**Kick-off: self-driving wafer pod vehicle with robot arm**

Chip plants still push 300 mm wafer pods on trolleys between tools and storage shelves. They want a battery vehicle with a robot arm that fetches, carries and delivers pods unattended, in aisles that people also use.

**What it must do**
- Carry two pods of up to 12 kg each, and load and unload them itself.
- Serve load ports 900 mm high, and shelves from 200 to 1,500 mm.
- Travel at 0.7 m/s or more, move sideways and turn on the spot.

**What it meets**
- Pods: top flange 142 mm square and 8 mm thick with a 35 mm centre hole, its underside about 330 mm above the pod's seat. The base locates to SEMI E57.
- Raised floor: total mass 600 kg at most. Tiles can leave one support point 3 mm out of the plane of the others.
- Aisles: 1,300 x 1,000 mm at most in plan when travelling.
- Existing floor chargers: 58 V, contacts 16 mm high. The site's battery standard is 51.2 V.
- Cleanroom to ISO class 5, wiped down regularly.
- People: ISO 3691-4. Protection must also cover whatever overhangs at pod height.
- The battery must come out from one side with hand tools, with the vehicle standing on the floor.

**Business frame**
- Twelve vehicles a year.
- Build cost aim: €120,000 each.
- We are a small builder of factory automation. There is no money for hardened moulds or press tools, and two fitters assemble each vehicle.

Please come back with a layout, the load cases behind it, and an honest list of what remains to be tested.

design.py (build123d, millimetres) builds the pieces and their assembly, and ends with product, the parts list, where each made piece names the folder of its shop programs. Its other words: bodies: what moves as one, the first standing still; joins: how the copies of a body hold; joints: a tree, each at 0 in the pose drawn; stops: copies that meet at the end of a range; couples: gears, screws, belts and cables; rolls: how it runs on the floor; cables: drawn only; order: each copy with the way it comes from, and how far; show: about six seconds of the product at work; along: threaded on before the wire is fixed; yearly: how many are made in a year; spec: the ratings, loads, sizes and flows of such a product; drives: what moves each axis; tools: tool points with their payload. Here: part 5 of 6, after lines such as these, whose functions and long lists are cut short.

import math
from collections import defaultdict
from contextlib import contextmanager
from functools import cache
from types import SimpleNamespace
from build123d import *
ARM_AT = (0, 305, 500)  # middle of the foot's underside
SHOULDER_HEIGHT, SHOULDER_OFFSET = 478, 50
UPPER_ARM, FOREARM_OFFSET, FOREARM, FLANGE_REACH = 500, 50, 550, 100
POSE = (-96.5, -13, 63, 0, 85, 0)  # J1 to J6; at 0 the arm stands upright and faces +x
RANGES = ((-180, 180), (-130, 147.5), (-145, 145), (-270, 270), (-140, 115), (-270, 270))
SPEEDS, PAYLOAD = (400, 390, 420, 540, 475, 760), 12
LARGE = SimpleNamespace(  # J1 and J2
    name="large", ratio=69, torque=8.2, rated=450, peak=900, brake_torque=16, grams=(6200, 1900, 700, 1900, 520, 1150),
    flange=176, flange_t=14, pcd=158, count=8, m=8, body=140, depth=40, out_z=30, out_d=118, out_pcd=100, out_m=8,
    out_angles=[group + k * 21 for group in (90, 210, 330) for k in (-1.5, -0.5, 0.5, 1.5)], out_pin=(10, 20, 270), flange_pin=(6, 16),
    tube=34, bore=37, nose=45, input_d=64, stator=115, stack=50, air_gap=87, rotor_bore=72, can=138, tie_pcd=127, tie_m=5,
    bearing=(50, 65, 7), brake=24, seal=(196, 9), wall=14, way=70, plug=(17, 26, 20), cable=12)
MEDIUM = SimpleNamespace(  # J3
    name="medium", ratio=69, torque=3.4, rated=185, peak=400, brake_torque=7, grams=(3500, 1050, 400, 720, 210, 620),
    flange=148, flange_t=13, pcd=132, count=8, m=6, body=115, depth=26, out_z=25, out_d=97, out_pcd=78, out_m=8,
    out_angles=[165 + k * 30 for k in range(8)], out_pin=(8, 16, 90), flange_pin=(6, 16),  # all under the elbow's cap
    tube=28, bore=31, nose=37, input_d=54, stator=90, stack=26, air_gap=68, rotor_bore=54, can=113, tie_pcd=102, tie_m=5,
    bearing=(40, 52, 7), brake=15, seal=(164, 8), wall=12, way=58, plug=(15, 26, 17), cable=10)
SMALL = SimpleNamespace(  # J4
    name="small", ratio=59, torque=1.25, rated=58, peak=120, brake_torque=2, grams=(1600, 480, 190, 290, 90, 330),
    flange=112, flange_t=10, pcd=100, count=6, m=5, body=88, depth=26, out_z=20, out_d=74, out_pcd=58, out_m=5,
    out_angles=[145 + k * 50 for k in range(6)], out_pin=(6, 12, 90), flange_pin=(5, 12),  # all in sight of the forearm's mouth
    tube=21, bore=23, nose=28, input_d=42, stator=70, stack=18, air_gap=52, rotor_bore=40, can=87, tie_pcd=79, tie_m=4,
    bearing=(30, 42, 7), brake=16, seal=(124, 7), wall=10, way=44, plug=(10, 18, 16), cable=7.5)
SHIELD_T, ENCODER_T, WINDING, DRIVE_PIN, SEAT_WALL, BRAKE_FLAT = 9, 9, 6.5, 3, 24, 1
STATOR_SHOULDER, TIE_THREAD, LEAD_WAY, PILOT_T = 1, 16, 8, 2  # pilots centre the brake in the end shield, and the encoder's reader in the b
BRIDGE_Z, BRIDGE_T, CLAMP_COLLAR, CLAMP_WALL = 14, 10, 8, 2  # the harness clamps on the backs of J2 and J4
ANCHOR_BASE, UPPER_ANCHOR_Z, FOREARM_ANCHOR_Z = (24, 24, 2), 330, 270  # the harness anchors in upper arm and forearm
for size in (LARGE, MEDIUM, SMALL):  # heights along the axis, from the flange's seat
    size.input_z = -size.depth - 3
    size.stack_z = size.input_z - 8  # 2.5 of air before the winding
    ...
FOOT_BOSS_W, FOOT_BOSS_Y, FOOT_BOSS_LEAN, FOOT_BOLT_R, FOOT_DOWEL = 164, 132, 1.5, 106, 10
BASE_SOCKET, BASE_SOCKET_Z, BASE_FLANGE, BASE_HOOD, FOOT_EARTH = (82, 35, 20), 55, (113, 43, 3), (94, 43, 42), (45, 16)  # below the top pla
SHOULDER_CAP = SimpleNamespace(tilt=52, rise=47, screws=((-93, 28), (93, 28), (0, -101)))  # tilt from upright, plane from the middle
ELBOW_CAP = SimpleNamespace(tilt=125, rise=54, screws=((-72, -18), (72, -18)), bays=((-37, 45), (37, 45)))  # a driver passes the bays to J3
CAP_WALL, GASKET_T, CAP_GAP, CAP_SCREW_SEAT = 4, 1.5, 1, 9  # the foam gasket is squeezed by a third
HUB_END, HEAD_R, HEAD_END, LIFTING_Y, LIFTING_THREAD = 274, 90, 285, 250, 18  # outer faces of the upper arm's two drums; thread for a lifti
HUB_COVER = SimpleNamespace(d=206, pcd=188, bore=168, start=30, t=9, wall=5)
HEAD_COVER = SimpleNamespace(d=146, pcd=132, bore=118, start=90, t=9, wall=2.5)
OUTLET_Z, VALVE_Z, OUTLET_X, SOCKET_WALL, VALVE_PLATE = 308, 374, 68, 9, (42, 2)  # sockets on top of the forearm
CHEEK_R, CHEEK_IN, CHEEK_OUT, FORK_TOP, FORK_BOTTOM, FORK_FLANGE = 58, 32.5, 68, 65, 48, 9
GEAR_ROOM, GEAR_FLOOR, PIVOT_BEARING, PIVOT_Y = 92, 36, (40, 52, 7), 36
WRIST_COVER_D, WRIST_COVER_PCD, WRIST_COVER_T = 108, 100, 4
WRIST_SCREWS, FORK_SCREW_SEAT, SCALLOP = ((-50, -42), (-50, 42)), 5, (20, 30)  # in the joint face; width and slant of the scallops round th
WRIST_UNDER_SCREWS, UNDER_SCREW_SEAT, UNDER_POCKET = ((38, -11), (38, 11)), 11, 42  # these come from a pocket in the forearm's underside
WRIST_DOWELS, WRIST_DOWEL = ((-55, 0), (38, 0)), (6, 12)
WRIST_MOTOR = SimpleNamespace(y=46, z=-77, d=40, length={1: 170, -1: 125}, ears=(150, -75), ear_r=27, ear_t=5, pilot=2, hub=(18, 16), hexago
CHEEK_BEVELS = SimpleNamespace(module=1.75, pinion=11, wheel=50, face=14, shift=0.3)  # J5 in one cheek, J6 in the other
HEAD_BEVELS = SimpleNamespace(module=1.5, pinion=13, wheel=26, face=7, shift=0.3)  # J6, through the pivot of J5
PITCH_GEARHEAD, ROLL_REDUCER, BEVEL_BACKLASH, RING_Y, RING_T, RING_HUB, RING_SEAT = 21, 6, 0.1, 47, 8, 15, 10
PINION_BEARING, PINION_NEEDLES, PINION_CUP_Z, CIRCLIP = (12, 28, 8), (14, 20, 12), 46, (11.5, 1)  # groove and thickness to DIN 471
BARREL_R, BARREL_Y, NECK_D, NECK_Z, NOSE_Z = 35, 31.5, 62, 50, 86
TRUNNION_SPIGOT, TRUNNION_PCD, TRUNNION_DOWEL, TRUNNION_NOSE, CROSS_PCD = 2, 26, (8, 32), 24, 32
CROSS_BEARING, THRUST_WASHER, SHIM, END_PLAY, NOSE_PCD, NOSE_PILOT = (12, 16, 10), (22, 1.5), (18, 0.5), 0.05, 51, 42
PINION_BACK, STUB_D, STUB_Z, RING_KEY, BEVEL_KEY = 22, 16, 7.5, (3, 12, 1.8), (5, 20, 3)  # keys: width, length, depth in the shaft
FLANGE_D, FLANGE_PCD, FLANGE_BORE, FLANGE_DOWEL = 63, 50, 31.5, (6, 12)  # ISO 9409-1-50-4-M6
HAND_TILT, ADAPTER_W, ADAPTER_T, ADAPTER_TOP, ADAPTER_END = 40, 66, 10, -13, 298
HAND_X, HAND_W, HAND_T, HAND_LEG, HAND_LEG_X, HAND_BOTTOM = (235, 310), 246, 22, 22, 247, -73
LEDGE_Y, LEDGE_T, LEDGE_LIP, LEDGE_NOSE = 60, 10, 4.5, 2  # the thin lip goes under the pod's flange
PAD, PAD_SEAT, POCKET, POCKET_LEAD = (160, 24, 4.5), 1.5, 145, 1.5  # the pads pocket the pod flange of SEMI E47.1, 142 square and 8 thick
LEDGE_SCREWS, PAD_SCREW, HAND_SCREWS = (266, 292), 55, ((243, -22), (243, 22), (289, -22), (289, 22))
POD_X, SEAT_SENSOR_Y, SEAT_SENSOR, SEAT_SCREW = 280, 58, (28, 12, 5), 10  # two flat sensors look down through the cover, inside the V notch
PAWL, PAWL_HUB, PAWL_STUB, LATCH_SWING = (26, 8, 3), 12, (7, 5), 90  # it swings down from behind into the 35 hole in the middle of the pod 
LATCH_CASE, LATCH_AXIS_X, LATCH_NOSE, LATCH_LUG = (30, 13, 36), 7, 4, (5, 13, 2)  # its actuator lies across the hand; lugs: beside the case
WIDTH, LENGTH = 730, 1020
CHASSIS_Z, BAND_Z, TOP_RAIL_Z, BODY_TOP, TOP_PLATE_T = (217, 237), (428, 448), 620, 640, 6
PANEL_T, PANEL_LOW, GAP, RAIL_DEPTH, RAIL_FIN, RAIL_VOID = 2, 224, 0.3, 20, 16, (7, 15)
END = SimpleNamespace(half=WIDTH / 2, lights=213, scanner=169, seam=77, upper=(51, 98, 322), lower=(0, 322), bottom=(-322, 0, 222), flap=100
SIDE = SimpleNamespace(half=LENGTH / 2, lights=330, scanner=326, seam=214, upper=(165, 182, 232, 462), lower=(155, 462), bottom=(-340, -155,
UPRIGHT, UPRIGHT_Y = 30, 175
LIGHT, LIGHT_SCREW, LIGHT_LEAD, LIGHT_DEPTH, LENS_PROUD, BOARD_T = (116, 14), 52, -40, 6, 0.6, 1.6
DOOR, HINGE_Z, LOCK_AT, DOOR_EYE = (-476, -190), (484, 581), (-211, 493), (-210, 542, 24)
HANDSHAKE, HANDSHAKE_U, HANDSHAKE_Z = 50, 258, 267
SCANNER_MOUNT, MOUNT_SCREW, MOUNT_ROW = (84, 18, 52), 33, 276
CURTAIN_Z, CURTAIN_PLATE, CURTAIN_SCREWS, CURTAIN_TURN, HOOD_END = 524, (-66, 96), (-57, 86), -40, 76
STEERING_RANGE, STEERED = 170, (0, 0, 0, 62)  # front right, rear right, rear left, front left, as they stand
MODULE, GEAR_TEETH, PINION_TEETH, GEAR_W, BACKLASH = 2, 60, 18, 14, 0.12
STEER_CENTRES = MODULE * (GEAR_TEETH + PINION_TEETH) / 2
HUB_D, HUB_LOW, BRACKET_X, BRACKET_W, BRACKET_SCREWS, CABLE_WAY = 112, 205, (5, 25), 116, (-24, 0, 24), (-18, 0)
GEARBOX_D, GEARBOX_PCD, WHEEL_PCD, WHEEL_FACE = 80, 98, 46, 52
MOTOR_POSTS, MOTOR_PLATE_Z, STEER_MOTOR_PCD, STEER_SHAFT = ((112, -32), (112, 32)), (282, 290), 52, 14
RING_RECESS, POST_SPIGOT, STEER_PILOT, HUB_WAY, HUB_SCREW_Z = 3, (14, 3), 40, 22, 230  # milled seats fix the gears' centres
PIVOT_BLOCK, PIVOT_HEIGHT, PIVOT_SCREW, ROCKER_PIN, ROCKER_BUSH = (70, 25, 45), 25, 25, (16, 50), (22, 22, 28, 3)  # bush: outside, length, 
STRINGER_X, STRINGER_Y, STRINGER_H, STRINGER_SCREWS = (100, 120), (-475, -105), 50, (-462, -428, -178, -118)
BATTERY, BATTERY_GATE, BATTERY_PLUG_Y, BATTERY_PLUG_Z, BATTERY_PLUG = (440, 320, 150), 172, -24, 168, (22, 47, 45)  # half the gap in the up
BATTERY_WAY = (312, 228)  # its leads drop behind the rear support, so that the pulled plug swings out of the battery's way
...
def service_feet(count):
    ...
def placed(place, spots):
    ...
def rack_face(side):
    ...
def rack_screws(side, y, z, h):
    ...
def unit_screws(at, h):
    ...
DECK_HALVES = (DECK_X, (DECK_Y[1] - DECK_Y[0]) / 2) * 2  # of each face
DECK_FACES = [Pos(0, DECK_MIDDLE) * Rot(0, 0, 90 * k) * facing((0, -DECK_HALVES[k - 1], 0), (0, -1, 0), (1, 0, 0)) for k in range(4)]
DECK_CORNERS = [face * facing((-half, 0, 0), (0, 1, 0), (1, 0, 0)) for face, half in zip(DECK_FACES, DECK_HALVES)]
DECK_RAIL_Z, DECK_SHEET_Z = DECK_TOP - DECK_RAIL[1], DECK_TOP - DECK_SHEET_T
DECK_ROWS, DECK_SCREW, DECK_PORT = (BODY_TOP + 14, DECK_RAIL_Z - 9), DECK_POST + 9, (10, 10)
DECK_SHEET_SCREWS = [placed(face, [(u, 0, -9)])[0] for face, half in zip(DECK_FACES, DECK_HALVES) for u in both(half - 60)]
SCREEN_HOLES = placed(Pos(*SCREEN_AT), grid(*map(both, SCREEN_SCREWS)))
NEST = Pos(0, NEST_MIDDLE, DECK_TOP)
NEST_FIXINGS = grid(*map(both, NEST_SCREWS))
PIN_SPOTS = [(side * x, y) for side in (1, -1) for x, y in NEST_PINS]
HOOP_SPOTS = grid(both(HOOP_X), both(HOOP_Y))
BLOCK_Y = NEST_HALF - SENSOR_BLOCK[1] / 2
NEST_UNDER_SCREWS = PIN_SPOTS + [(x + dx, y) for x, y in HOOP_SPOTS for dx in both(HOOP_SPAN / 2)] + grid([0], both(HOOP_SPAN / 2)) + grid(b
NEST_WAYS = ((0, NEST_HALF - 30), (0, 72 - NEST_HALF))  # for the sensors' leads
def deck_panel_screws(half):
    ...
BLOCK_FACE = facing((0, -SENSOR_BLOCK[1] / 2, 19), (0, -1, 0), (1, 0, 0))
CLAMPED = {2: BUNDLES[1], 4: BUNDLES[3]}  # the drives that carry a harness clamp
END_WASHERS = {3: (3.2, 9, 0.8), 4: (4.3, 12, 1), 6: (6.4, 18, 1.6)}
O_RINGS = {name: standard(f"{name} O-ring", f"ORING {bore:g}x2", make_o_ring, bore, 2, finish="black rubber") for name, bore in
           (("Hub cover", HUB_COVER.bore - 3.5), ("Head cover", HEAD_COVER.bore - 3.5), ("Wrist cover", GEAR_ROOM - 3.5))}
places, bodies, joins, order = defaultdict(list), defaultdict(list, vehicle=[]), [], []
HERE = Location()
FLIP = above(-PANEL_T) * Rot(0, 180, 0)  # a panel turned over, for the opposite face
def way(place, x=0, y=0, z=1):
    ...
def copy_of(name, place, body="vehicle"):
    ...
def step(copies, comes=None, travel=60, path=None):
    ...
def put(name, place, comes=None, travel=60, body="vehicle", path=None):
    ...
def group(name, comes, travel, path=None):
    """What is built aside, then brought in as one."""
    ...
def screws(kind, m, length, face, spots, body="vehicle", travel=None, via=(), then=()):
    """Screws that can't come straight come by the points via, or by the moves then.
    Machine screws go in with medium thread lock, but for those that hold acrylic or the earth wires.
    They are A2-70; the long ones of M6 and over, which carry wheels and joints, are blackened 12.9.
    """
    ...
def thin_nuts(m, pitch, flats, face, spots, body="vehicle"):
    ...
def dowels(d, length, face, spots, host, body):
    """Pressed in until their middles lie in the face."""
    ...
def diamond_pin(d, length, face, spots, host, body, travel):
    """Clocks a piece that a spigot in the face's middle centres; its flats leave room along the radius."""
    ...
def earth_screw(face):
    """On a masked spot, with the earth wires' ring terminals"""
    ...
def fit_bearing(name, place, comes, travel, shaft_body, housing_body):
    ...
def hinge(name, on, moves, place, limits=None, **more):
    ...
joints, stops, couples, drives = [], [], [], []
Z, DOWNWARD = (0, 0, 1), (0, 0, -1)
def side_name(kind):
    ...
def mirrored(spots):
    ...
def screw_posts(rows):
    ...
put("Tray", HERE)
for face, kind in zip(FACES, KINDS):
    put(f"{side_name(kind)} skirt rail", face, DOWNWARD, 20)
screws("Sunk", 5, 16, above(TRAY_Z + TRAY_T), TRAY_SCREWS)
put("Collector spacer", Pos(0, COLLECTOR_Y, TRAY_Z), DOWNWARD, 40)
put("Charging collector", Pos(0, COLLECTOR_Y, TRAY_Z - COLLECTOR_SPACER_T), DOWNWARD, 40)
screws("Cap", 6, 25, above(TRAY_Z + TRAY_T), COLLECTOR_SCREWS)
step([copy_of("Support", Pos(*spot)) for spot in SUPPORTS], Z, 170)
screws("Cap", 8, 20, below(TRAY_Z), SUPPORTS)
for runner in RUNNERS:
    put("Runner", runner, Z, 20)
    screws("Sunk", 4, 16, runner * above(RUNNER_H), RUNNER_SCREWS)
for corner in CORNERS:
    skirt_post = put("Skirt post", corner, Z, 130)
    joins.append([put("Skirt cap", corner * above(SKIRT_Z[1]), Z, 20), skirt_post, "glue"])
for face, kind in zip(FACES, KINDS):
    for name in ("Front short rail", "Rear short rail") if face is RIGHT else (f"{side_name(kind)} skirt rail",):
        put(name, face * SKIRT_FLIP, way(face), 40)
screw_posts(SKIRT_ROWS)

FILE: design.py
# ---------------------------------------------------------------- chassis
def wheel_unit(n, base, fork, carrier):
    steering, wheel, pinion, axle = f"steering {n}", f"wheel {n}", f"pinion {n}", fork * AXLE
    step([copy_of("Slewing outer ring", base, carrier), copy_of("Slewing inner ring", fork, steering)], Z, 30)
    screws("Cap", 6, 35, base * above(SLEWING_TOP), SLEWING_SCREWS, carrier)
    with group(f"wheel fork {n}", DOWNWARD, 60):
        put("Wheel bracket", fork, body=steering)
        put("Steering hub", fork, Z, 40, steering)
        screws("Cap", 8, 40, fork * above(HUB_SCREW_Z), HUB_SCREWS, steering, 55)
        put("Hub grommet", fork * Pos(*CABLE_WAY, HUB_TOP), Z, 40, steering)
        motor = [copy_of("Wheel drive", axle, steering), copy_of("Wheel drive output", axle, wheel)]
        step(motor, way(axle), 150)
        screws("Cap", 6, 25, axle * above(BRACKET_X[1] + 7), polar(GEARBOX_PCD, 4, 45), steering)
        with group(f"road wheel {n}", way(axle), 45):
            joins.append([put("Wheel hub", axle, body=wheel), put("Tyre", axle, way(axle), 45, wheel), "glue"])  # a wheel maker casts and bonds the tread onto the hub
        screws("Cap", 6, 20, axle * above(WHEEL_FACE + 8), polar(WHEEL_PCD, 5), wheel)
    gear = put("Steering gear", fork, Z, 30, steering)
    screws("Cap", 6, 45, fork * above(GEAR_Z + GEAR_W - 6.5), GEAR_SCREWS, steering, 55)
    step([copy_of("Motor post", base * Pos(*spot), carrier) for spot in MOTOR_POSTS], Z, 50)
    motor_axis = base * Pos(STEER_CENTRES, 0)
    meshed = motor_axis * Rot(0, 0, 180 / PINION_TEETH - STEERED[n - 1] * GEAR_TEETH / PINION_TEETH)
    with group(f"steering drive {n}", Z, 60):
        put("Motor plate", base, body=carrier)
        steering_motor = [copy_of("Steering motor", motor_axis, carrier), copy_of("Steering motor shaft", meshed, pinion)]
        step(steering_motor, Z, 40)
        screws("Cap", 5, 16, motor_axis * below(MOTOR_PLATE_Z[0]), polar(STEER_MOTOR_PCD, 4, 45), carrier)
        small_gear = put("Steering pinion", meshed, DOWNWARD, 20, pinion)
        joins.append([small_gear, steering_motor[1], "glue"])  # the key drives it; retaining compound keeps it on
    screws("Cap", 8, 70, base * above(MOTOR_PLATE_Z[1]), MOTOR_POSTS, carrier)
    hinge(f"steer {n}", carrier, steering, fork, [limit - STEERED[n - 1] for limit in both(STEERING_RANGE)])
    hinge(wheel, steering, wheel, axle)
    hinge(pinion, carrier, pinion, motor_axis)
    couples.append({"follows": pinion, "drive": f"steer {n}", "ratio": -GEAR_TEETH / PINION_TEETH, "between": [small_gear, gear]})
    drives.append({"joint": f"steer {n}", "by": steering_motor, "rated": 40, "peak": 100, "speed": 180, "brake": True})
    drives.append({"joint": wheel, "by": motor, "rated": 30, "peak": 80, "speed": 460, "brake": True})


FORKS = [Pos(x, y) * Rot(0, 0, steered + 180 * (x < 0)) for (x, y), steered in zip(UNITS, STEERED)]
CARRIERS = ["rocker" if y < 0 else "vehicle" for _, y in UNITS]


def fit_rocker():
    rocker = put("Rocker", HERE, Z, 30, "rocker")
    for n, (lug, pillow) in enumerate(zip(LUGS, PILLOWS), 1):
        outward = way(lug * PIVOT_BORE)
        with group(f"rocker lug {n}", Z, 30):
            eye = put("Rocker lug", lug, body="rocker")
            joins.append([put("Rocker bush", lug * PIVOT_BORE, outward, 25, "rocker"), eye, "press"])
        screws("Cap", 8, 60, lug * above(PIVOT_BLOCK[2]), PIVOT_SCREWS, "rocker")
        with group(f"rocker pillow {n}", outward, 30):
            dowels(*ROCKER_PIN, pillow * PIVOT_BORE * above(-PIVOT_BLOCK[1]), ORIGIN, put("Rocker pillow", pillow), "vehicle")
        screws("Cap", 8, 60, pillow * above(PIVOT_BLOCK[2]), PIVOT_SCREWS)
    for place, end in zip(STRINGERS, (1, -1)):
        stops.append({"joint": "rocker", "at": end * ROCKER_SWING, "between": [rocker, put("Stringer", place, Z, 30)]})
        screws("Cap", 8, 65, place * above(STRINGER_H), grid([0], STRINGER_SCREWS))
    hinge("rocker", "vehicle", "rocker", LUGS[1] * PIVOT_BORE, both(ROCKER_SWING), holds_by="load")  # on a flat floor its two wheels keep it level


with group("chassis", Z, 260):
    put("Chassis", HERE)
    fit_rocker()
    for n, unit in enumerate(zip(UNIT_BASES, FORKS, CARRIERS), 1):
        wheel_unit(n, *unit)
    put("Sounder", Pos(*SOUNDER_AT) * below(CHASSIS_Z[0]), DOWNWARD, 25)
    for n, place in enumerate(SCANNER_PLACES, 1):
        with group(f"safety scanner {n}", Z, 110):
            put("Scanner mount", place)
            step([copy_of("Safety scanner", place), copy_of("Scanner window", place)], way(place, 0, -1, 0), 20)
            screws("Cap", 5, 25, place * MOUNT_BACK, grid(both(20), [0]))
        screws("Cap", 6, 60, place * above(CHASSIS_Z[1] + SCANNER_MOUNT[2]), MOUNT_FEET)
    with group("pedestal", Z, 40):
        tube = put("Pedestal tube", PEDESTAL)
        joins.append([put("Pedestal base", PEDESTAL, DOWNWARD, 20), tube, "weld"])
        joins.append([put("Pedestal top", Pos(*ARM_AT), Z, 30), tube, "weld"])
        dowels(FOOT_DOWEL, 24, Pos(*ARM_AT), FOOT_DOWELS, "Pedestal top-1", "vehicle")
    step([copy_of("Chassis grommet", Pos(*spot, CHASSIS_Z[1])) for spot in CHASSIS_WAYS], Z, 25)
    screws("Cap", 12, 30, PEDESTAL * above(CHASSIS_Z[1] + PEDESTAL_BASE[2]), PEDESTAL_FEET)
put("Filter fan", Pos(*FAN_AT, CHASSIS_Z[1]), Z, 50, "rocker")
screws("Cap", 4, 45, Pos(*FAN_AT, CHASSIS_Z[1] + FAN[1]), FAN_SCREWS, "rocker")
screws("Cap", 8, 35, above(CHASSIS_Z[1]), SUPPORTS)
put("Board bracket", HERE, Z, 30)
screws("Cap", 6, 12, above(CHASSIS_Z[1] + BRACKET_T), BOARD_FEET)
step([copy_of("Standoff", BOARD_FACE * Pos(*spot)) for spot in BOARD_SCREWS], way(BOARD_FACE), 10)
put("Supply board", BOARD_FACE * above(STANDOFF), way(BOARD_FACE), 20)
screws("Button", 3, 6, BOARD_FACE * above(STANDOFF + BOARD_T), BOARD_SCREWS)
for (count, face), name in zip(SERVICE_PLACES.items(), ("Single socket bracket", "Double socket bracket")):
    with group(name.lower(), Z, 30):
        put(name, HERE)
        step([copy_of("Service socket", face * Pos(*spot)) for spot in service_sockets(count)], way(face), 30)
        thin_nuts(20, 1.5, 30, face * below(-BRACKET_T), service_sockets(count))
    screws("Cap", 6, 12, above(CHASSIS_Z[1] + BRACKET_T), service_feet(count))
earth_screw(Pos(*EARTH_POINT, CHASSIS_Z[1]))
for side, name in ((1, "Right rack"), (-1, "Left rack")):
    put(name, HERE, Z, 40)
    screws("Cap", 6, 16, above(CHASSIS_Z[1] + RACK_T), [(side * x, y) for x, y in RACK_FEET])
put("Arm controller", Pos(0, CONTROLLER_Y, RACK_TOP), Z, 40)
screws("Cap", 8, 16, below(RACK_TOP - RACK_T), [(side * x, -y) for side in (1, -1) for x, y in RACK_HEADS])
for name, side, ys, z, _, h, depth, *_ in RACK_UNITS:
    step([copy_of(name, rack_face(side) * Pos(side * y, z)) for y in ys], (side, 0, 0), 140)
    screws("Button", 5, 8, rack_face(side) * above(2), [spot for y in ys for spot in rack_screws(side, y, z, h)])

# ---------------------------------------------------------------- frame with its scanners and lights
FLIPPED = (False, False, True, True)
CURTAINS = [face * Pos(-kind.scanner if flipped else kind.scanner, CURTAIN_Z, -CURTAIN_DEPTH) for face, kind, flipped in zip(FACES, KINDS, FLIPPED)]
with group("frame", Z, 560):
    step([copy_of("Short post" if k % 2 else "Long post", corner) for k, corner in enumerate(CORNERS)])
    for face, kind in zip(FACES, KINDS):
        for rail in ("middle", "top"):
            put(f"{side_name(kind)} {rail} rail", face, way(face), 40)
    screw_posts(UPPER_ROWS)
    step([copy_of("Upright", Pos(*spot) * Rot(0, 0, 180 * (spot[0] > 0))) for spot in UPRIGHTS], Z, 410)
    for face in (RIGHT, LEFT):
        screws("Cap", 5, 35, face * above(-RAIL_DEPTH - UPRIGHT) * Rot(0, 180, 0), grid(both(UPRIGHT_Y), UPPER_ROWS), then=[(0, 0, 250)])
    for face, kind in zip(FACES, KINDS):
        depth, along, fixings = (RAIL_DEPTH, HOLDER_U, END_HOLDER_SCREWS) if kind is END else (RAIL_DEPTH + UPRIGHT, UPRIGHT_Y, SIDE_HOLDER_SCREWS)
        for u in both(along):
            seat = face * Pos(u, 0, -depth) * Rot(0, 180, 0)
            put(f"{side_name(kind)} harness holder", seat, path=[way(seat, z=10), [0, 0, -90]])
            screws("Button", 5, 12, seat * above(HOLDER_FOOT), fixings, then=[(0, 0, -90)])
    for k, corner in enumerate(CORNERS):
        joins.append([put("Corner cap", corner * above(TOP_RAIL_Z), Z, 30), f"{'Short' if k % 2 else 'Long'} post-{k // 2 + 1}", "glue"])
    for n, (place, face, kind, flipped) in enumerate(zip(CURTAINS, FACES, KINDS, FLIPPED), 1):
        front, lugs, hood = above(CURTAIN_DEPTH - RAIL_DEPTH), place * Rot(0, 0, -2 * CURTAIN_TURN * flipped), place * Rot(0, 0, 180 - CURTAIN_TURN if flipped else CURTAIN_TURN)
        with group(f"curtain scanner {n}", None, 0, [way(face, z=-92), [0, 0, 230]]):
            put("Curtain plate", place * front * Rot(0, 180, 0) if flipped else place)
            put("Curtain scanner", lugs, way(face, z=-1), 92)
            screws("Button", 4, 10, lugs * front, CURTAIN_HOLES)
            screws("Cap", 5, 10, place * front, mirrored(AIMING_SCREWS) if flipped else AIMING_SCREWS)
        spots = grid([kind.scanner + u for u in CURTAIN_SCREWS], UPPER_ROWS)
        screws("Cap", 5, 10, face * above(-CURTAIN_DEPTH) * Rot(0, 180, 0), spots if flipped else mirrored(spots), then=[way(face, z=-30), (0, 0, 250)])
        put("Scanner hood", hood * front, way(face), 90)
        screws("Tapping", 4.2, 13, hood * below(0), HOOD_HOLES, travel=110, then=[(0, 0, 250)])
    inward = way(RIGHT, z=-1)
    step([copy_of("Long standoff", RIGHT * Pos(*spot) * below(-RAIL_DEPTH)) for spot in SWITCH_STANDOFFS], inward, 15)
    with group("switch plate", None, 0, [way(RIGHT, z=-20), way(RIGHT, x=120, z=0), way(RIGHT, z=-110), [0, 0, 250]]):
        put("Switch plate", SWITCH_FACE)
        MAIN_SWITCH_PLACE = SWITCH_FACE * Pos(*ISOLATOR_AT)
        isolator = [copy_of("Isolator", MAIN_SWITCH_PLACE), copy_of("Isolator handle", MAIN_SWITCH_PLACE, "isolator")]
        step(isolator, way(RIGHT), 20)
        screws("Button", 5, 8, SWITCH_FACE * above(2), unit_screws(ISOLATOR_AT, ISOLATOR[1]))
        for name, at, _, h, *_ in SWITCH_UNITS:
            put(name, SWITCH_FACE * Pos(*at), way(RIGHT), 20)
            screws("Button", 5, 8, SWITCH_FACE * above(2), unit_screws(at, h))
        put("Tow switch", SWITCH_FACE * Pos(*TOW_SWITCH_AT), way(RIGHT), 45)
        thin_nuts(20, 1.5, 30, SWITCH_FACE * Pos(*TOW_SWITCH_AT) * below(-SWITCH_PLATE_T), ORIGIN)
    screws("Cap", 5, 12, SWITCH_FACE * above(-SWITCH_PLATE_T) * Rot(0, 180, 0), mirrored(SWITCH_STANDOFFS), then=[(0, 0, 250)])
hinge("isolator", "vehicle", "isolator", MAIN_SWITCH_PLACE, (0, 90), holds_by=isolator)
for x, y in UPRIGHTS:
    screws("Cap", 6, 35, below(CHASSIS_Z[0]), [(x, -y)], then=[(math.copysign(100, x), 0, 0)])
for face, kind in zip(FACES, KINDS):
    pockets = [face * Pos(u, z, -LIGHT_DEPTH) for u, z in light_spots(kind)]
    step([copy_of("Light board", pocket) for pocket in pockets], way(face), 15)
    step([copy_of("Status diffuser" if k == 1 else "Diffuser", pocket * above(BOARD_T)) for k, pocket in enumerate(pockets)], way(face), 15)
    screws("Button", 3, 10, face * above(LENS_PROUD - LENS_SUNK), [(u + du, z) for u, z in light_spots(kind) for du in both(LIGHT_SCREW)])

# ---------------------------------------------------------------- top plate, controls, deck and nests
def deck_side(k):
    face, name = DECK_FACES[k], side_name(KINDS[k])
    put(f"{name} deck rail", face, Z, 40)
    put(f"{name} deck panel", face, way(face), 10)
    screws("Button", 4, 6, face, deck_panel_screws(DECK_HALVES[k]))

with group("top plate", Z, 190):
    put("Top plate", HERE)
    step([copy_of("Deck post", corner) for corner in DECK_CORNERS], Z, 30)
    screws("Sunk", 6, 16, below(TOP_PLATE_Z), [(x, -y) for corner in DECK_CORNERS for x, y in placed(corner, [DECK_PORT])])
    deck_side(2)
    screen = put("Touch screen", Pos(*SCREEN_AT, BODY_TOP), Z, 45)
    joins.append([put("Screen glass", Pos(*SCREEN_AT, BODY_TOP), Z, 10), screen, "glue"])
    screws("Cap", 4, 10, below(TOP_PLATE_Z), [(x, -y) for x, y in SCREEN_HOLES])
    step([copy_of("Service socket", Pos(*spot, BODY_TOP)) for spot in SOCKETS], Z, 30)
    step([copy_of(name, Pos(*STOP_AT, BODY_TOP)) for name in ("Stop guard", "Emergency stop button")], Z, 50)
    thin_nuts(20, 1.5, 30, below(TOP_PLATE_Z), [(x, -y) for x, y in (*SOCKETS, STOP_AT)])
    put("Antenna", Pos(*ANTENNA_AT, BODY_TOP), Z, 20)
screws("Sunk", 6, 16, above(BODY_TOP), UPRIGHTS)
for k in (0, 1, 3):
    deck_side(k)
for n, corner in enumerate(DECK_CORNERS, 1):
    joins.append([put("Deck corner", corner * above(DECK_RAIL_Z), Z, 35), f"Deck post-{n}", "glue"])
deck_top = put("Deck top", HERE, Z, 20)
screws("Sunk", 3, 10, above(DECK_TOP), DECK_SHEET_SCREWS)
NEST_TOP = NEST * above(NEST_T)
SENSOR_BLOCKS = [NEST_TOP * Rot(0, 0, angle) * Pos(0, BLOCK_Y) for angle in (0, 180)]
with group("nests", Z, 20):
    nest_plate = put("Nest plate", NEST)
    for spot in NEST_WAYS:
        joins.append([put("Grommet", NEST * Pos(*spot), DOWNWARD, 10), nest_plate, "press"])
    for name, spots in (("Nest pin", PIN_SPOTS), ("Guide hoop", HOOP_SPOTS)):
        step([copy_of(name, NEST_TOP * Pos(*spot)) for spot in spots], Z, 20)
    put("Middle hoop", NEST_TOP * Rot(0, 0, 90), Z, 20)
    for place in SENSOR_BLOCKS:
        put("Sensor block", place, Z, 40)
        step([copy_of("Nest sensor", place * BLOCK_FACE * Pos(x, 0)) for x in both(NEST_SENSOR_X)], way(place * BLOCK_FACE), 10)
        screws("Button", 3, 12, place * BLOCK_FACE * above(6), grid(both(NEST_SENSOR_X), [0]))
    screws("Sunk", 5, 16, NEST * below(0), [(x, -y) for x, y in NEST_UNDER_SCREWS])
screws("Sunk", 5, 12, NEST_TOP, NEST_FIXINGS)
for angle in (0, 180):
    joins.append([put("Nest insert", NEST * Rot(0, 0, angle) * Pos(INSERT_X, 0), Z, 10), deck_top, "glue"])
    joins.append([put("Nest light", NEST * Rot(0, 0, angle), Z, 25), deck_top, "glue"])

# ---------------------------------------------------------------- arm
FOOT = Pos(*ARM_AT)
SHOULDER = FOOT * Rot(0, 0, POSE[0])
ARM = SHOULDER * Pos(SHOULDER_OFFSET, 0, SHOULDER_HEIGHT) * Rot(0, POSE[1], 0)
ELBOW = ARM * Pos(0, FOREARM_OFFSET, UPPER_ARM) * Rot(0, POSE[2], 0)
FORE = ELBOW * Rot(0, 0, POSE[3])
WRIST = FORE * above(FOREARM)
NOSE = WRIST * Rot(0, POSE[4], 0)
FLANGE = NOSE * Rot(0, 0, POSE[5])
HAND = FLANGE * HAND_FLANGE.inverse()
LINKS = ("vehicle", "shoulder", "upper arm", "elbow", "forearm", "wrist", "hand")
CASTINGS = ("Foot", "Shoulder", "Upper arm", "Elbow", "Forearm")
AXES = (FOOT, ARM * SIDES[1], ELBOW * SIDES[1], ELBOW, WRIST * SIDES[1], NOSE)
JOINT_DRIVES = ((LARGE, FOOT * J1_DRIVE, SHOULDER * J1_DRIVE), (LARGE, SHOULDER * J2_DRIVE, ARM * J2_MOUTH), (MEDIUM, ARM * J3_DRIVE, ELBOW * J3_MOUTH), (SMALL, ELBOW * J4_DRIVE, FORE * J4_DRIVE))
for k, axis in enumerate(AXES):
    hinge(f"j{k + 1}", LINKS[k], LINKS[k + 1], axis, [limit - POSE[k] for limit in RANGES[k]])


def stock_length(most):
    return max(length for length in (10, 12, 16, 20, 25, 30, 35, 40, 45, 50, 55, 60, 65, 70, 80, 90, 100, 110) if length <= most)


def arm_joint(n, link, via=(), anchor=None):
    """Builds a drive, screws it into the link before it, and screws the next link to its output."""
    s, seat, mouth = JOINT_DRIVES[n - 1]
    size, fixed, moving, spinning, out, back = s.name.capitalize(), LINKS[n - 1], LINKS[n], f"rotor {n}", way(seat), way(seat, z=-1)
    with group(f"drive {n}", out, 20 - s.end_z):
        reducer = [copy_of(f"{size} reducer {part}", place, body) for part, place, body in (("housing", seat, fixed), ("output", mouth, moving), ("input", seat, spinning))]
        step(reducer)
        dowels(*s.flange_pin, seat * below(0), flange_pin(s), reducer[0], fixed)
        with group(f"rotor {n}", back, 20):
            shaft = put(f"{size} rotor shaft", seat, body=spinning)
            rotor = put(f"{size} rotor", seat, back, s.stack + 55, spinning)
            rings = fit_bearing(f"{size} rotor bearing", seat * above(s.can_z + 1 - s.bearing[2]), back, 50, spinning, fixed)
            dowels(DRIVE_PIN, 10, seat * above(s.input_z), polar(s.pin_pcd, 2), shaft, spinning)
        with group(f"stator {n}", back, s.stack + 70):
            can = put(f"{size} motor housing", seat, body=fixed)
            stator = put(f"{size} stator", seat, back, s.stack + 25, fixed)
        shield = put(f"{size} end shield", seat, back, 50, fixed)
        brake = [copy_of(f"{size} brake body", seat, fixed), copy_of(f"{size} brake hub", seat, spinning), copy_of(f"{size} brake disc", seat, spinning)]
        step(brake, back, 40)
        head_z = s.brake_z + s.tie_m + 1
        screws("Cap", s.tie_m, stock_length(TIE_THREAD - 0.5 - s.depth - head_z), seat * below(head_z), tie_spots(s), fixed, 125)
        encoder = [copy_of(f"{size} encoder reader", seat, fixed), copy_of(f"{size} encoder ring", seat, spinning)]
        step(encoder, back, 15)
        screws("Button", 3, 12, seat * below(s.end_z + 3), encoder_spots(s), fixed)
        put(f"{size} drive plug", seat * below(s.brake_z) * Pos(s.plug_x, 0), back, 20, fixed)
        screws("Button", 3, 8, seat * below(s.brake_z - 2), plug_spots(s), fixed, 20)
        tube = put(f"{size} cable tube", mouth, out, s.out_z + 10 - s.end_z, moving)
        if n in CLAMPED:
            bridge = seat * below(s.brake_z - BRIDGE_Z - BRIDGE_T)
            clamp = put(f"{size} harness clamp", seat * below(s.brake_z), back, 30, fixed)
            screws("Cap", 3, 30, bridge, clamp_spots(s), fixed)
            joins.append([put(f"{size} cable tie", bridge * above(CLAMP_COLLAR / 2) * Rot(90, 0, 0), back, 15, fixed), clamp, "tie"])
    screws("Cap", s.m, stock_length(s.flange_t + 2 * s.m), seat * above(s.flange_t), flange_spots(s), fixed)
    with group(moving, out, 45):
        casting = put(CASTINGS[n], link, body=moving)
        diamond_pin(*s.out_pin[:2], mouth * below(s.out_z), link_pin(s), casting, moving, s.out_z + s.out_pin[1])  # pressed into the bare link; it slips into the reducer
        seal = put(f"{size} joint seal", mouth, back, 15, moving)
        if anchor:
            name, place, moves = anchor
            joins.append([put(name, link * place, body=moving, path=[way(link, *move) for move in moves]), casting, "glue"])
    screws("Joint", s.out_m, stock_length(s.wall + 2 * s.out_m + 2), mouth * above(s.seat_z), output_spots(s), moving, via=via)  # M8 to 22 kN, M5 to 8; a straight driver reaches each
    joins.extend([[rotor, shaft, "glue"], [stator, can, "glue"], [encoder[1], shaft, "glue"], [tube, reducer[1], "glue"], [rings[0], shaft, "press"], [rings[1], shield, "press"]])
    joins.append([brake[1], shaft, "glue"])  # the flat drives the hub; retaining compound keeps it in place
    joins.append([seal, casting, "press"])  # the seal's rubber coat is 0.3 larger than drawn
    hinge(spinning, fixed, spinning, AXES[n - 1])
    couples.append({"follows": spinning, "drive": f"j{n}", "ratio": -s.ratio, "between": [reducer[2], reducer[1]], "unit": True})
    drives.append({"joint": f"j{n}", "by": [stator, rotor], "rated": s.rated, "peak": s.peak, "speed": SPEEDS[n - 1], "brake": True})


def sealed_cover(name, place, groove_z, body):
    with group(f"{name.lower()} {len(places[name]) + 1}", way(place), 15):
        put(name, place, body=body)
        put(O_RINGS[name], place * above(groove_z), way(place, z=-1), 10, body)


def keyed(name, floor, shaft, body):
    joins.append([put(name, floor, way(floor), 10, body), shaft, "press"])


def end_screw(kind, m, length, face, body):
    """Holds a keyed gear on its shaft."""
    put(f"Large washer M{m}", face, way(face), 10, body)
    screws(kind, m, length, face * above(END_WASHERS[m][2]), ORIGIN, body)


def pivot(name, side, fork):
    """The two shims share out the head's place, and so set the bearings' preload and the pitch wheel's mesh."""
    journal = put(name, side, body="wrist")
    put("Pivot shim", side * above(PIVOT_Y + PIVOT_BEARING[2]), way(side, z=-1), 25, "wrist")
    inner, outer = fit_bearing("Pivot bearing", side * above(PIVOT_Y), way(side, z=-1), 25, "wrist", "forearm")
    joins.extend([[inner, journal, "press"], [outer, fork, "press"]])
    return journal


def in_mesh(pinion, wheel, pair):
    """Turns a bevel pinion about its axis until its teeth stand in the wheel's gaps."""
    def toward(gear, mate):
        x, y, _ = way(gear.inverse() * mate)
        return math.degrees(math.atan2(y, x))
    return pinion * Rot(0, 0, toward(pinion, wheel) + (toward(wheel, pinion) * pair.wheel + 180) / pair.pinion)


def bevel_couple(follows, drive, pair, pinion, wheel):
    couples.append({"follows": follows, "drive": drive, "ratio": -pair.wheel / pair.pinion, "between": [pinion, wheel]})


def fit_wrist():
    pinions, motors, forward, aft, back, pitch_side, roll_side = {}, {}, way(NOSE), way(NOSE, z=-1), way(WRIST, z=-1), NOSE * SIDES[1], NOSE * SIDES[-1]
    cross = in_mesh(roll_side, NOSE, HEAD_BEVELS)
    fork = put("Wrist fork", WRIST, body="forearm")
    for axis, side, wheel in (("Pitch", 1, pitch_side), ("Roll", -1, cross)):
        spinning, shaft = f"{axis.lower()} motor", in_mesh(WRIST * Pos(0, side * WRIST_MOTOR.y) * below(0), wheel, CHEEK_BEVELS)
        with group(f"{axis.lower()} pinion", back, 90):
            sleeve = put("Pinion sleeve", shaft, body="forearm")
            cup = copy_of("Pinion needle cup", shaft * above(PINION_CUP_Z), "forearm")
            step([cup, copy_of("Pinion needles", shaft * above(PINION_CUP_Z), spinning)], way(WRIST), 20)
            pinions[axis] = put(f"{axis} pinion", shaft, way(WRIST), 50, spinning)
            put("Shim", shaft * above(PINION_SHOULDER), back, 30, spinning)
            inner = fit_bearing("Pinion bearing", shaft * above(PINION_SHOULDER + SHIM[1]), back, 30, spinning, "forearm")[0]
            clip = put("Circlip", shaft * above(-WRIST_MOTOR.z - WRIST_MOTOR.pilot), back, 20, spinning)
        joins.extend([[inner, pinions[axis], "press"], [clip, pinions[axis], "snap"], [cup, sleeve, "press"], [sleeve, fork, "glue"]])  # retaining compound keeps the sleeve from turning
        motors[axis] = [copy_of(f"{axis} motor", WRIST, "forearm"), copy_of(f"{axis} motor shaft", shaft, spinning)]
        step(motors[axis], back, 70)
        screws("Cap", 4, 12, WRIST * below(WRIST_MOTOR.z - WRIST_MOTOR.ear_t), [(x, -y) for x, y in motor_ears(side)], "forearm")
        hinge(spinning, "forearm", spinning, shaft)
    head = put("Wrist head", NOSE, forward, 100, "wrist")
    with group("pitch pivot", way(pitch_side), 45):
        pivot("Pitch trunnion", pitch_side, fork)
    pitch_ring = put("Pitch ring gear", pitch_side, way(pitch_side), 30, "wrist")
    dowels(*TRUNNION_DOWEL, pitch_side * above(RING_Y + RING_T - TRUNNION_DOWEL[1] / 2 - 1), TRUNNION_PIN, head, "wrist")
    screws("Cap", 6, 35, pitch_side * above(RING_Y + RING_T), TRUNNION_SCREWS, "wrist")
    with group("roll pivot", way(roll_side), 65):
        sleeve = pivot("Hollow trunnion", roll_side, fork)
        for y, sign in ((SLEEVE_Y[0] + 0.3, -1), (SLEEVE_Y[1] - 0.3 - CROSS_BEARING[2], 1)):
            cup = copy_of("Needle cup", roll_side * above(y), "wrist")
            step([cup, copy_of("Needles", roll_side * above(y), "cross shaft")], way(roll_side, z=sign), 15)
            joins.append([cup, sleeve, "press"])
        put("Thrust washer", roll_side * above(PINION_BACK), way(roll_side, z=-1), 10, "cross shaft")
        bevel_pinion = put("Bevel pinion", cross, way(roll_side, z=-1), 45, "cross shaft")
    screws("Cap", 3, 20, roll_side * above(CROSS_SCREW_SEAT), CROSS_SCREWS, "wrist")
    put("Thrust washer", roll_side * above(RING_Y - SHIM[1] - THRUST_WASHER[1]), way(roll_side), 30, "cross shaft")
    put("Shim", roll_side * above(RING_Y - SHIM[1]), way(roll_side), 30, "cross shaft")
    keyed("Ring key", cross * RING_KEY_FLOOR, bevel_pinion, "cross shaft")
    roll_ring = put("Roll ring gear", cross, way(roll_side), 30, "cross shaft")
    end_screw("Button", 4, 10, cross * above(RING_Y + RING_HUB), "cross shaft")
    with group("wrist nose", forward, 60):
        _, sun, flange = reducer = [copy_of("Roll reducer housing", NOSE, "wrist"), copy_of("Roll reducer input", NOSE, "roll input"), copy_of("Tool flange", FLANGE, "hand")]
        step(reducer)
        put("Gear shim", NOSE * above(INPUT_SHOULDER - SHIM[1]), aft, 45, "roll input")
        keyed("Bevel key", NOSE * BEVEL_KEY_FLOOR, sun, "roll input")
        bevel_gear = put("Bevel gear", NOSE, aft, 45, "roll input")
        end_screw("Cap", 6, 12, NOSE * below(STUB_Z), "roll input")
    screws("Cap", 4, 35, NOSE * above(NOSE_Z - 8), NOSE_SCREWS, "wrist", 60)
    for side, cheek in SIDES.items():
        cover = WRIST * cheek * above(CHEEK_OUT) * Rot(0, 0, COVER_TURNS[side])
        sealed_cover("Wrist cover", cover, -3.2, "forearm")
        screws("Sunk", 3, 8, cover * above(WRIST_COVER_T), polar(WRIST_COVER_PCD, 2), "forearm")
    hinge("roll input", "wrist", "roll input", NOSE)
    hinge("cross shaft", "wrist", "cross shaft", roll_side)
    bevel_couple("pitch motor", "j5", CHEEK_BEVELS, pinions["Pitch"], pitch_ring)
    couples.append({"follows": "roll input", "drive": "j6", "ratio": ROLL_REDUCER, "between": [sun, flange], "unit": True})
    bevel_couple("cross shaft", "roll input", HEAD_BEVELS, bevel_pinion, bevel_gear)
    bevel_couple("roll motor", "cross shaft", CHEEK_BEVELS, pinions["Roll"], roll_ring)
    drives.append({"joint": "j5", "by": motors["Pitch"], "rated": 46, "peak": 100, "speed": SPEEDS[4], "brake": True})  # 95.5 to 1 in all, 89% efficient
    drives.append({"joint": "j6", "by": motors["Roll"], "rated": 26, "peak": 45, "speed": SPEEDS[5], "brake": True, "with": "j5"})  # 54.5 to 1 in all, 90% efficient


with group("arm", Z, 170):
    put("Foot", FOOT)
    put("Brake release panel", FOOT * FOOT_PANEL, way(FOOT * FOOT_PANEL), 10)
    screws("Button", 4, 10, FOOT * FOOT_PANEL * above(3), PANEL_SCREWS)
    put("Base socket", FOOT * BASE_FACE, way(FOOT * BASE_FACE), 25)
    screws("Sunk", 4, 10, FOOT * BASE_FACE * above(BASE_FLANGE[2]), BASE_SCREWS)
    arm_joint(1, SHOULDER, [SHOULDER * Pos(0, -38, z) for z in (400, 700)])
    for place in ACCESS_PLACES:
        joins.append([put("Access plug", SHOULDER * place, Z, 20, "shoulder"), "Shoulder-1", "press"])
    arm_joint(2, ARM, anchor=("Upper arm anchor", UPPER_ANCHOR, [(0, -8, 0), (0, 0, -UPPER_ANCHOR_Z), (0, 100, 0)]))
    arm_joint(3, ELBOW, [ELBOW, ELBOW * ELBOW_FACE * above(120)])
    arm_joint(4, FORE, [FORE * above(300), WRIST], ("Forearm anchor", FOREARM_ANCHOR, [(45, 0, 0), (0, 0, 280)]))
    put("Lifting plug", ARM * LIFTING_FACE, way(ARM), 15, "upper arm")
    for body, link, plugs in (("upper arm", ARM, BEAM_PLUGS), ("forearm", FORE, FOREARM_PLUGS)):
        for place in plugs:
            put("Thread plug", link * place, way(link * place), 10, body)
    dowels(*WRIST_DOWEL, WRIST * WRIST_FACE, WRIST_DOWELS, "Forearm-1", "forearm")
    with group("wrist", None, 0, [way(WRIST * WRIST_FACE, z=WRIST_DOWEL[1] / 2 + 1), way(WRIST, z=200)]):
        fit_wrist()
    screws("Cap", 6, 16, WRIST * WRIST_FACE * above(FORK_SCREW_SEAT), WRIST_SCREWS, "forearm")
    screws("Cap", 6, 20, WRIST * WRIST_FACE * below(-UNDER_SCREW_SEAT), WRIST_UNDER_SCREWS, "forearm", 70)
    put("Valve plate", FORE * VALVE_PORT, way(FORE * VALVE_PORT), 15, "forearm")
    screws("Button", 3, 6, FORE * VALVE_PORT * above(VALVE_PLATE[1]), VALVE_SCREWS, "forearm")
    for name, port in (("Forearm outlet", OUTLET), ("Valve outlet", VALVE_PORT * above(VALVE_PLATE[1]))):
        put(name, FORE * port, way(FORE * port), 15, "forearm")
    for name, cover, place in (("Hub cover", HUB_COVER, ARM * HUB * above(HUB_END)), ("Head cover", HEAD_COVER, ARM * HEAD * above(HEAD_END))):
        sealed_cover(name, place, -3.6, "upper arm")
        screws("Cap", 5, 12, place * above(cover.t - 3), cover_spots(cover), "upper arm")
    for name, cap, face in (("Shoulder", SHOULDER_CAP, SHOULDER * SHOULDER_FACE), ("Elbow", ELBOW_CAP, ELBOW * ELBOW_FACE)):
        for part in ("gasket", "cap"):
            put(f"{name} {part}", face, way(face), 20, name.lower())
        screws("Cap", 5, 16, face * above(CAP_SCREW_SEAT), cap.screws, name.lower(), 45)
screws("Cap", 12, 40, FOOT * below(-PEDESTAL_TOP[1]), FOOT_BOLTS, travel=ARM_AT[2])  # straight up, with the vehicle on its assembly stand
HOOD = FOOT * BASE_FACE * above(BASE_FLANGE[2])
put("Base plug", HOOD, way(HOOD), 130)
screws("Cap", 4, 50, HOOD * above(BASE_HOOD[2]), HOOD_SCREWS)
earth_screw(FOOT * FOOT_EARTH_FACE)

# ---------------------------------------------------------------- hand
LIFT, DROP = way(HAND), way(HAND, z=-1)
put("Centring ring", FLANGE, way(FLANGE), 10, "hand")
with group("hand adapter", way(FLANGE), 15):  # its dowel is pressed in on the bench, and slips into the flange
    dowels(*FLANGE_DOWEL, FLANGE * below(FLANGE_REACH), [(-FLANGE_PCD / 2, 0)], put("Hand adapter", HAND, body="hand"), "hand")
screws("Cap", 6, 20, FLANGE * above(FLANGE_REACH + ADAPTER_T), polar(FLANGE_PCD, 4, 45), "hand")
put("Lead clip", HAND * CLIP_FACE, way(HAND * CLIP_FACE), 15, "hand")

screws("Button", 3, 8, HAND * CLIP_FACE * above(1.5), ORIGIN, "hand")
with group("gripper", DROP, 20):
    put("Hand body", HAND, body="hand")
    LATCH = HAND * LATCH_AXIS
    with group("latch", DROP, 45):
        latch = [copy_of("Latch actuator", LATCH, "hand"), copy_of("Latch actuator shaft", LATCH, "latch")]
        step(latch)
        put("Latch pawl", LATCH, way(LATCH), 10, "latch")
        end_screw("Button", 3, 6, LATCH * above(PAWL[2] / 2), "latch")
    screws("Button", 3, 8, HAND * below(HAND_TOP - HAND_ROOF - LATCH_LUG[2]), [(x, -y) for x, y in LATCH_SCREWS], "hand", 40)
    for name, face in (("Hand socket", HAND_BACK), ("Port sensor", HAND_FRONT)):
        put(name, HAND * face, way(HAND * face), 45, "hand")
    with group("hand cover", DROP, 35):
        put("Hand cover", HAND, body="hand")
        step([copy_of("Seat sensor", HAND * Pos(*spot, HAND_FLOOR), "hand") for spot in SEAT_SENSORS], LIFT, 10)
        screws("Button", 3, 8, HAND * above(HAND_FLOOR + SEAT_SENSOR[2]), SEAT_SCREWS, "hand")
    screws("Sunk", 3, 8, HAND * below(HAND_FLOOR - 3), HAND_COVER_SCREWS, "hand")
    for side, name in ((1, "Left ledge"), (-1, "Right ledge")):
        with group(name.lower(), DROP, 20):
            put(name, HAND, body="hand")
            put("Ledge pad", HAND * PADS[side], LIFT, 10, "hand")
            screws("Sunk", 3, 8, HAND * PADS[side] * above(PAD[2]), PAD_SCREWS, "hand")
        screws("Cap", 4, 25, HAND * facing((0, side * (HAND_W / 2 - 5), HAND_BOTTOM + LEDGE_T / 2), (0, side, 0), (1, 0, 0)), grid(LEDGE_SCREWS, [0]), "hand", 35)
screws("Sunk", 5, 16, HAND * above(ADAPTER_TOP), HAND_SCREWS, "hand")
hinge("latch", "hand", "latch", LATCH, (0, LATCH_SWING))  # without power it stays down, and the pod only pushes it against the cover
drives.append({"joint": "latch", "by": latch, "rated": 0.15, "peak": 0.3, "speed": 360, "brake": False})


# ---------------------------------------------------------------- battery, panels and door
def clinch(panel, face, spots, body="vehicle"):
    nuts = [copy_of("Clinch nut M3", face * Pos(*spot) * below(-PANEL_T), body) for spot in spots]
    step(nuts, way(face, z=-1), 10)
    joins.extend([nut, panel, "press"] for nut in nuts)


def fit_panel(name, face, spots, flipped=False, travel=20, nuts=()):
    if nuts:
        with group(f"{name.lower()} {len(places[name]) + 1}", way(face), travel):
            panel = put(name, face)
            clinch(panel, face, nuts)
    else:
        panel = put(name, face * FLIP if flipped else face, way(face), travel)
    screws("Button", 4, 8, face, mirrored(spots) if flipped else spots)
    return panel


with group("battery", (1, 0, 0), 540):  # it comes out again once the right flap is off, the plug is pulled and swung aside, and two screws are out
    put("Battery front", BATTERY_FACE)
    put("Battery handle", HANDLE_FACE * above(BATTERY_FRONT_T), (1, 0, 0), 20)
    screws("Sunk", 6, 16, HANDLE_FACE * below(0), HANDLE_SCREWS)
    battery = put("Battery", HERE, (-1, 0, 0), 30)
    screws("Cap", 6, 16, BATTERY_FACE * above(BATTERY_FRONT_T), BATTERY_HOLES)
screws("Cap", 8, 20, BATTERY_FACE * above(BATTERY_FRONT_T), BATTERY_LOCKS)
joins.append([put("Battery plug", BATTERY_SOCKET, path=[[0, 16, 0], [100, 0, 0]]), battery, "press"])  # its contact springs grip
for face, kind, flipped, lower in zip(FACES, KINDS, FLIPPED, ("Front", "Side", "Rear", "Side")):
    for flip in (False, True):
        fit_panel(f"{side_name(kind)} skirt panel", face, skirt_screws(kind), flip)
    fit_panel(f"{side_name(kind)} skirt flap", face * above(PANEL_T), flap_screws(kind))
    nuts = {"Side": handshake_screws(-HANDSHAKE_U) + handshake_screws(HANDSHAKE_U), "Rear": EARTH_SCREWS}.get(lower)
    fit_panel(f"{lower} lower panel", face, lower_panel_screws(kind), nuts=nuts)
    for u in both(HANDSHAKE_U) * (kind is SIDE):
        put("Handshake unit", face * Pos(u, HANDSHAKE_Z), way(face), 25)
        screws("Button", 3, 6, face * above(2), handshake_screws(u))
    panel, (u, z) = fit_panel(f"{side_name(kind)} scanner panel", face, scanner_panel_screws(kind), flipped, 90), eye_spot(kind)
    joins.append([put("Panel eye", face * Pos(-u if flipped else u, z), way(face), 12), panel, "glue"])
    if kind is END:
        fit_panel("End upper panel", face, END_PANEL_SCREWS, flipped)
fit_panel("Left upper panel", LEFT, LEFT_PANEL_SCREWS, True)
fit_panel("Door jamb", RIGHT, JAMB_SCREWS, nuts=JAMB_HINGE_SCREWS)
put("Earth cover", BACK, way(BACK), 10)
screws("Button", 3, 6, BACK * above(PANEL_T), EARTH_SCREWS)
LOCK = RIGHT * Pos(*LOCK_AT)
with group("door", way(RIGHT), 30):
    door = put("Door", RIGHT, body="door")
    clinch(door, RIGHT, DOOR_HINGE_SCREWS, "door")
    joins.append([put("Door eye", RIGHT * Pos(*DOOR_EYE[:2]), way(RIGHT), 12, "door"), door, "glue"])
    for z in HINGE_Z:
        knuckle = RIGHT * Pos(DOOR[0], z)
        step([copy_of("Fixed hinge leaf", knuckle), copy_of("Door hinge leaf", knuckle, "door")], way(RIGHT), 10)
    screws("Sunk", 3, 8, RIGHT * above(3), DOOR_HINGE_SCREWS, "door")
    lock = [copy_of("Lock body", LOCK, "door"), copy_of("Lock barrel", LOCK, "lock")]
    step(lock, way(RIGHT), 15)
    screws("Sunk", 3, 5, LOCK * below(-PANEL_T), LOCK_SCREWS, "door")
    cam = put("Lock cam", LOCK, way(RIGHT, z=-1), 10, "lock")
    screws("Button", 4, 5, LOCK * below(CAM_Z - PANEL_T), ORIGIN, "lock")
screws("Sunk", 3, 8, RIGHT * above(3), JAMB_HINGE_SCREWS)
catch = fit_panel("Right upper panel", RIGHT, RIGHT_PANEL_SCREWS)
hinge("door", "vehicle", "door", RIGHT * facing((DOOR[0], 0, HINGE_OUT), (0, -1, 0), (1, 0, 0)), (0, 100), after={"lock": 90}, holds_by=[cam, catch])
hinge("lock", "door", "lock", LOCK, (0, 90), holds_by=lock)

# ================================================================ cables but for the hand's
# Supply rails:
#   51.2 V, 125 A from the battery's plug, through the main fuse and the isolator behind the door to the fuse box, whose negative bus returns to the plug (35 mm2).
#     From the box, always on: the inverter (80 A, 2 x 25 mm2), the converter (15 A, 2 x 2.5 mm2) and the charge contactor (100 A, 2 x 25 mm2).
#   58 V, 80 A from the collector's shoes through both poles of the charge contactor (2 x 25 mm2). The safety controller closes it only while the vehicle
#     stands and the pilot shoe answers the station, and bars travel until its mirror contact has shown it open; so the shoes are dead away from the station.
#   51.2 V drives, from the box through two contactors in series and back (25 mm2): four servo drives (30 A, 2 x 4 mm2), each for one wheel drive
#     (4 x 1.5 mm2) and one steering motor (4 x 0.75 mm2), with their brakes and encoders. The precharge unit lies across both contactors and closes first.
#   230 V, 13 A from the inverter through the residual-current breaker to the arm controller, which stays on in a stop, and with it the brake release panel.
#     Its trunk cable ends in the base plug. From there a hybrid cable with an earth core serves each motor, brake and encoder: J1 and J2 4 x 1.5 mm2,
#     J3 4 x 0.75 mm2, J4 to J6 4 x 0.34 mm2. The tool cable serves the hand's latch actuator (24 V, 0.3 A) and sensors.
#   24 V, 11.2 A from the converter to the supply board: safety controller with the scanners, sensors and coils that it feeds (4.3 A), computer,
#     switch, screen, fan, output module, and the drives' logic and brakes.
#     The tow switch puts it on the drives' release inputs, which frees wheels and steering without drive power.
#     The output module switches each of the twelve lights and the sounder.
# Commands: the computer runs the servo drives by EtherCAT, in a line, and reads the battery by CAN. The network switch joins it to the arm controller,
#   the safety controller, the six scanners, the screen, the output module and the sockets.
# Stop: the safety controller feeds and reads the scanners, handshake units, nest sensors, stop button, and each wheel's and steering motor's encoders by their drive. By two channels
#   it stops the servo drives and the arm controller on a ramp, then takes their torque off, and the brakes close. The stop button also drops the contactors.
#   It lets the vehicle travel only with the arm folded, and the arm move only with the wheels turned outward and braked.
#   It reads the tow switch's two opening contacts like a second stop button: while that is on, the contactors stay open and the arm is without torque.
# Earth wires run from the inverter, the arm controller and the screw in the arm's foot to one screw in the chassis.
# The plugs on the bought units, ring terminals and the ties in the harness holders are not drawn
cables = []
POWER, RETURN, SERVO, SIGNAL, DATA, EARTH = "orange rubber", "blue rubber", "green rubber", "black rubber", "violet rubber", "yellow rubber"
BEND, THICK_LEAD, THIN_LEAD = 3.6, 45, 23  # a bend's radius, in diameters; how far a power and a signal lead stand out from their terminals
FACE_RUN, LOOM_DEPTH = (WIDTH + LENGTH) / 2, WIDTH / 2 - LOOM[0]  # round the body, from one face's middle to the next; from a face to the holders' backs


def on(body, place, *points):
    return [(body, (place * Pos(*spot)).position) for spot in points]


def fixed(*points):
    return on("vehicle", HERE, *points)


def legs_of(route):
    return [b[1] - a[1] for a, b in zip(route, route[1:])]


def corners_of(route):
    return route[:1] + [stop for last, stop in zip(route, route[1:]) if (stop[1] - last[1]).length > 0.5]


def bend_room(radius, route):
    """How far each bend reaches from its corner, and the share of that which each leg has room for."""
    legs = legs_of(route)
    reaches = [0, *[radius * math.tan(math.radians(a.get_angle(b)) / 2) + 0.1 for a, b in zip(legs, legs[1:])], 0]
    return reaches[1:-1], [min(1, leg.length / (a + b + 0.4)) for leg, a, b in zip(legs, reaches, reaches[1:])]


def cable(d, finish, route, bend=None):
    """Runs straight from point to point, and takes each corner in an arc."""
    route = corners_of(route)
    ways, (reaches, shares) = [leg.normalized() for leg in legs_of(route)], bend_room(bend or BEND * d, route)
    spots = [(*route[0], ways[0])]
    for k, ((body, corner), a, b) in enumerate(zip(route[1:], ways, ways[1:])):
        reach, angle = reaches[k] * min(shares[k:k + 2]), math.radians(a.get_angle(b))
        if angle < 0.05:
            spots.append((body, corner, a + b))
            continue
        radius, inward, steps = reach / math.tan(angle / 2), (b - a * a.dot(b)).normalized(), math.ceil(angle / 0.8)
        for s, c in ((math.sin(angle * j / steps), math.cos(angle * j / steps)) for j in range(steps + 1)):
            spots.append((body, corner + a * (radius * s - reach) + inward * radius * (1 - c), a * c + inward * s))
    spots.append((*route[-1], ways[-1]))
    cables.append({"d": d, "finish": finish, "through": [[body, [round(v, 2) for v in at], [round(v, 4) for v in heading.normalized()]] for body, at, heading in spots]})


def lanes(way, columns, rows):
    """Places in a holder's window, as depth from the vehicle's face and height; each with the stretches that are taken."""
    (near, far), (low, high) = LOOM_WAYS[way], LOOM_Z
    return {(LOOM_DEPTH + near + (far - near) * (i + 0.5) / columns, low + (high - low) * (j + 0.5) / rows): set()
            for j in sorted(range(rows), key=lambda j: abs(2 * j + 1 - rows)) for i in range(columns)}


POWER_LANES, SIGNAL_LANES = lanes("power", 3, 4), lanes("signal", 4, 10)


def run_of(stop):
    """How far round the body a point lies."""
    spots = [(face.inverse() * Pos(stop[1])).position for face in FACES]
    k = max(range(4), key=lambda k: spots[k].Z)
    return k * FACE_RUN + spots[k].X


def lane_route(lane, first, last):
    (depth, z), (low, high), route = lane, sorted((first, last)), []
    for k in range(-3, 7):
        half, middle = KINDS[k % 4].half, k * FACE_RUN
        if low < middle + half and high > middle - half:
            route += on("vehicle", FACES[k % 4], *[(min(max(run - middle, depth - half), half - depth), z, -depth) for run in (low, high)])
    return route[::1 if first < last else -1]


def loom(d, finish, start, end):
    """Joins two leads, each given from its terminal outward, by the shorter way round. Each slants into a free lane of its bundle as far as its bends need."""
    first = run_of(start[-1])
    last = first + (run_of(end[-1]) - first + 2 * FACE_RUN) % (4 * FACE_RUN) - 2 * FACE_RUN
    stretch = {k % round(0.4 * FACE_RUN) for k in range(round(min(first, last) / 10), round(max(first, last) / 10))}
    bundle = POWER_LANES if d > 5 or finish == EARTH else SIGNAL_LANES
    lane = min(bundle, key=lambda lane: len(bundle[lane] & stretch))
    bundle[lane] |= stretch

    def entry(lead, run, other):
        for slant in range(0, round(abs(other - run)), 5):
            route = corners_of(lead[-2:] + lane_route(lane, run + math.copysign(slant, other - run), other))
            if min(bend_room(BEND * d, route)[1][:len(lead[-2:]) + 1]) == 1:
                return run + math.copysign(slant, other - run)
        return run

    first = entry(start, first, last)
    cable(d, finish, start + lane_route(lane, first, entry(end, last, first)) + end[::-1])


def tap(name, n=0, along=0, row=1, out=THIN_LEAD):
    """A lead from a rack unit's upper or lower row of terminals."""
    side, ys, z, _, h, depth = next(unit[1:7] for unit in RACK_UNITS if unit[0] == name)
    return on("vehicle", rack_face(side) * Pos(side * (ys[n] + along), z + row * (h / 2 - TERMINAL_ROW), depth), (0, 0, 0), (0, 0, out))


def power_tap(name, n=0, along=0):
    """The lower units have their power terminals below, the upper ones above: all lie clear of the harness."""
    lower = any(unit[0] == name and unit[3] == LOWER_ROW for unit in RACK_UNITS)
    return tap(name, n, along, -1, THICK_LEAD) if lower else tap(name, n, along, 1, 2 * THICK_LEAD - 10)


def board_lead(name):
    return on("vehicle", BOARD_FACE * Pos(0, SUPPLY_PLUGS[name], STANDOFF + 7), (SUPPLY_PLUGS_X, 0), (SUPPLY_PLUGS_X - THICK_LEAD, 0))


def switch_lead(name, along=0, out=26):
    """A terminal at the lower end of a unit on the switch plate, right over the harness."""
    (u, z), h = next(((at, h) for unit, at, _, h, *_ in SWITCH_UNITS if unit == name), (ISOLATOR_AT, ISOLATOR[1]))
    return on("vehicle", SWITCH_FACE, (u + along, z - h / 2, out))


def controller_lead(y, out=THICK_LEAD):
    return fixed((-CONTROLLER[0] / 2, y, 560), (-CONTROLLER[0] / 2 - out, y, 560))


def tow_lead(k):
    return on("vehicle", SWITCH_FACE * Pos(*TOW_SWITCH_AT) * Pos(*polar(9, 6)[k]), (0, 0, -40), (0, 0, -80), (15, -110, -80))


def battery_lead(along, x, y):
    """It runs free to the rear, so that the pulled plug swings out past the battery's corner."""
    socket, (x, y) = on("vehicle", BATTERY_SOCKET * Pos(0, along), (0, 0, BATTERY_PLUG[2])), (BATTERY_WAY[0] + x, BATTERY_WAY[1] + y)
    return socket + fixed((x, y, socket[0][1].Z), (x, y, 280))


def collector_lead(x, y):
    way_x, way_y = CHASSIS_WAYS[1][0] + x, CHASSIS_WAYS[1][1] + y
    return fixed((x, COLLECTOR_Y + y, TRAY_Z - COLLECTOR_SPACER_T), (x, COLLECTOR_Y + y, 120), (way_x, way_y, 150), (way_x, way_y, 280))


# Battery, motor, mains and earth leads lie in the outer bundle; 24 V, safety and data leads in the inner one
FUSE_WAYS = [switch_lead("Fuse box", along, out) for along in (10, -3, -16, -29) for out in (10, 23, 36)]
DRIVE_OF = (0, 2, 3, 1)  # each wheel's servo drive, from the front
SLEEVED = "black rubber"  # the battery's leads, which pass the scan slot
loom(12, SLEEVED, battery_lead(-12, 0, -7), power_tap("Main fuse", 0, 7))
loom(12, POWER, power_tap("Main fuse", 0, -7), switch_lead("Isolator", 15))
cable(12, POWER, on("vehicle", SWITCH_FACE * Pos(*ISOLATOR_AT, 25), (ISOLATOR[0] / 2, 0), (SWITCH_UNITS[0][1][0] - SWITCH_UNITS[0][2] / 2 - ISOLATOR_AT[0], 0)))  # a copper bar to the fuse box
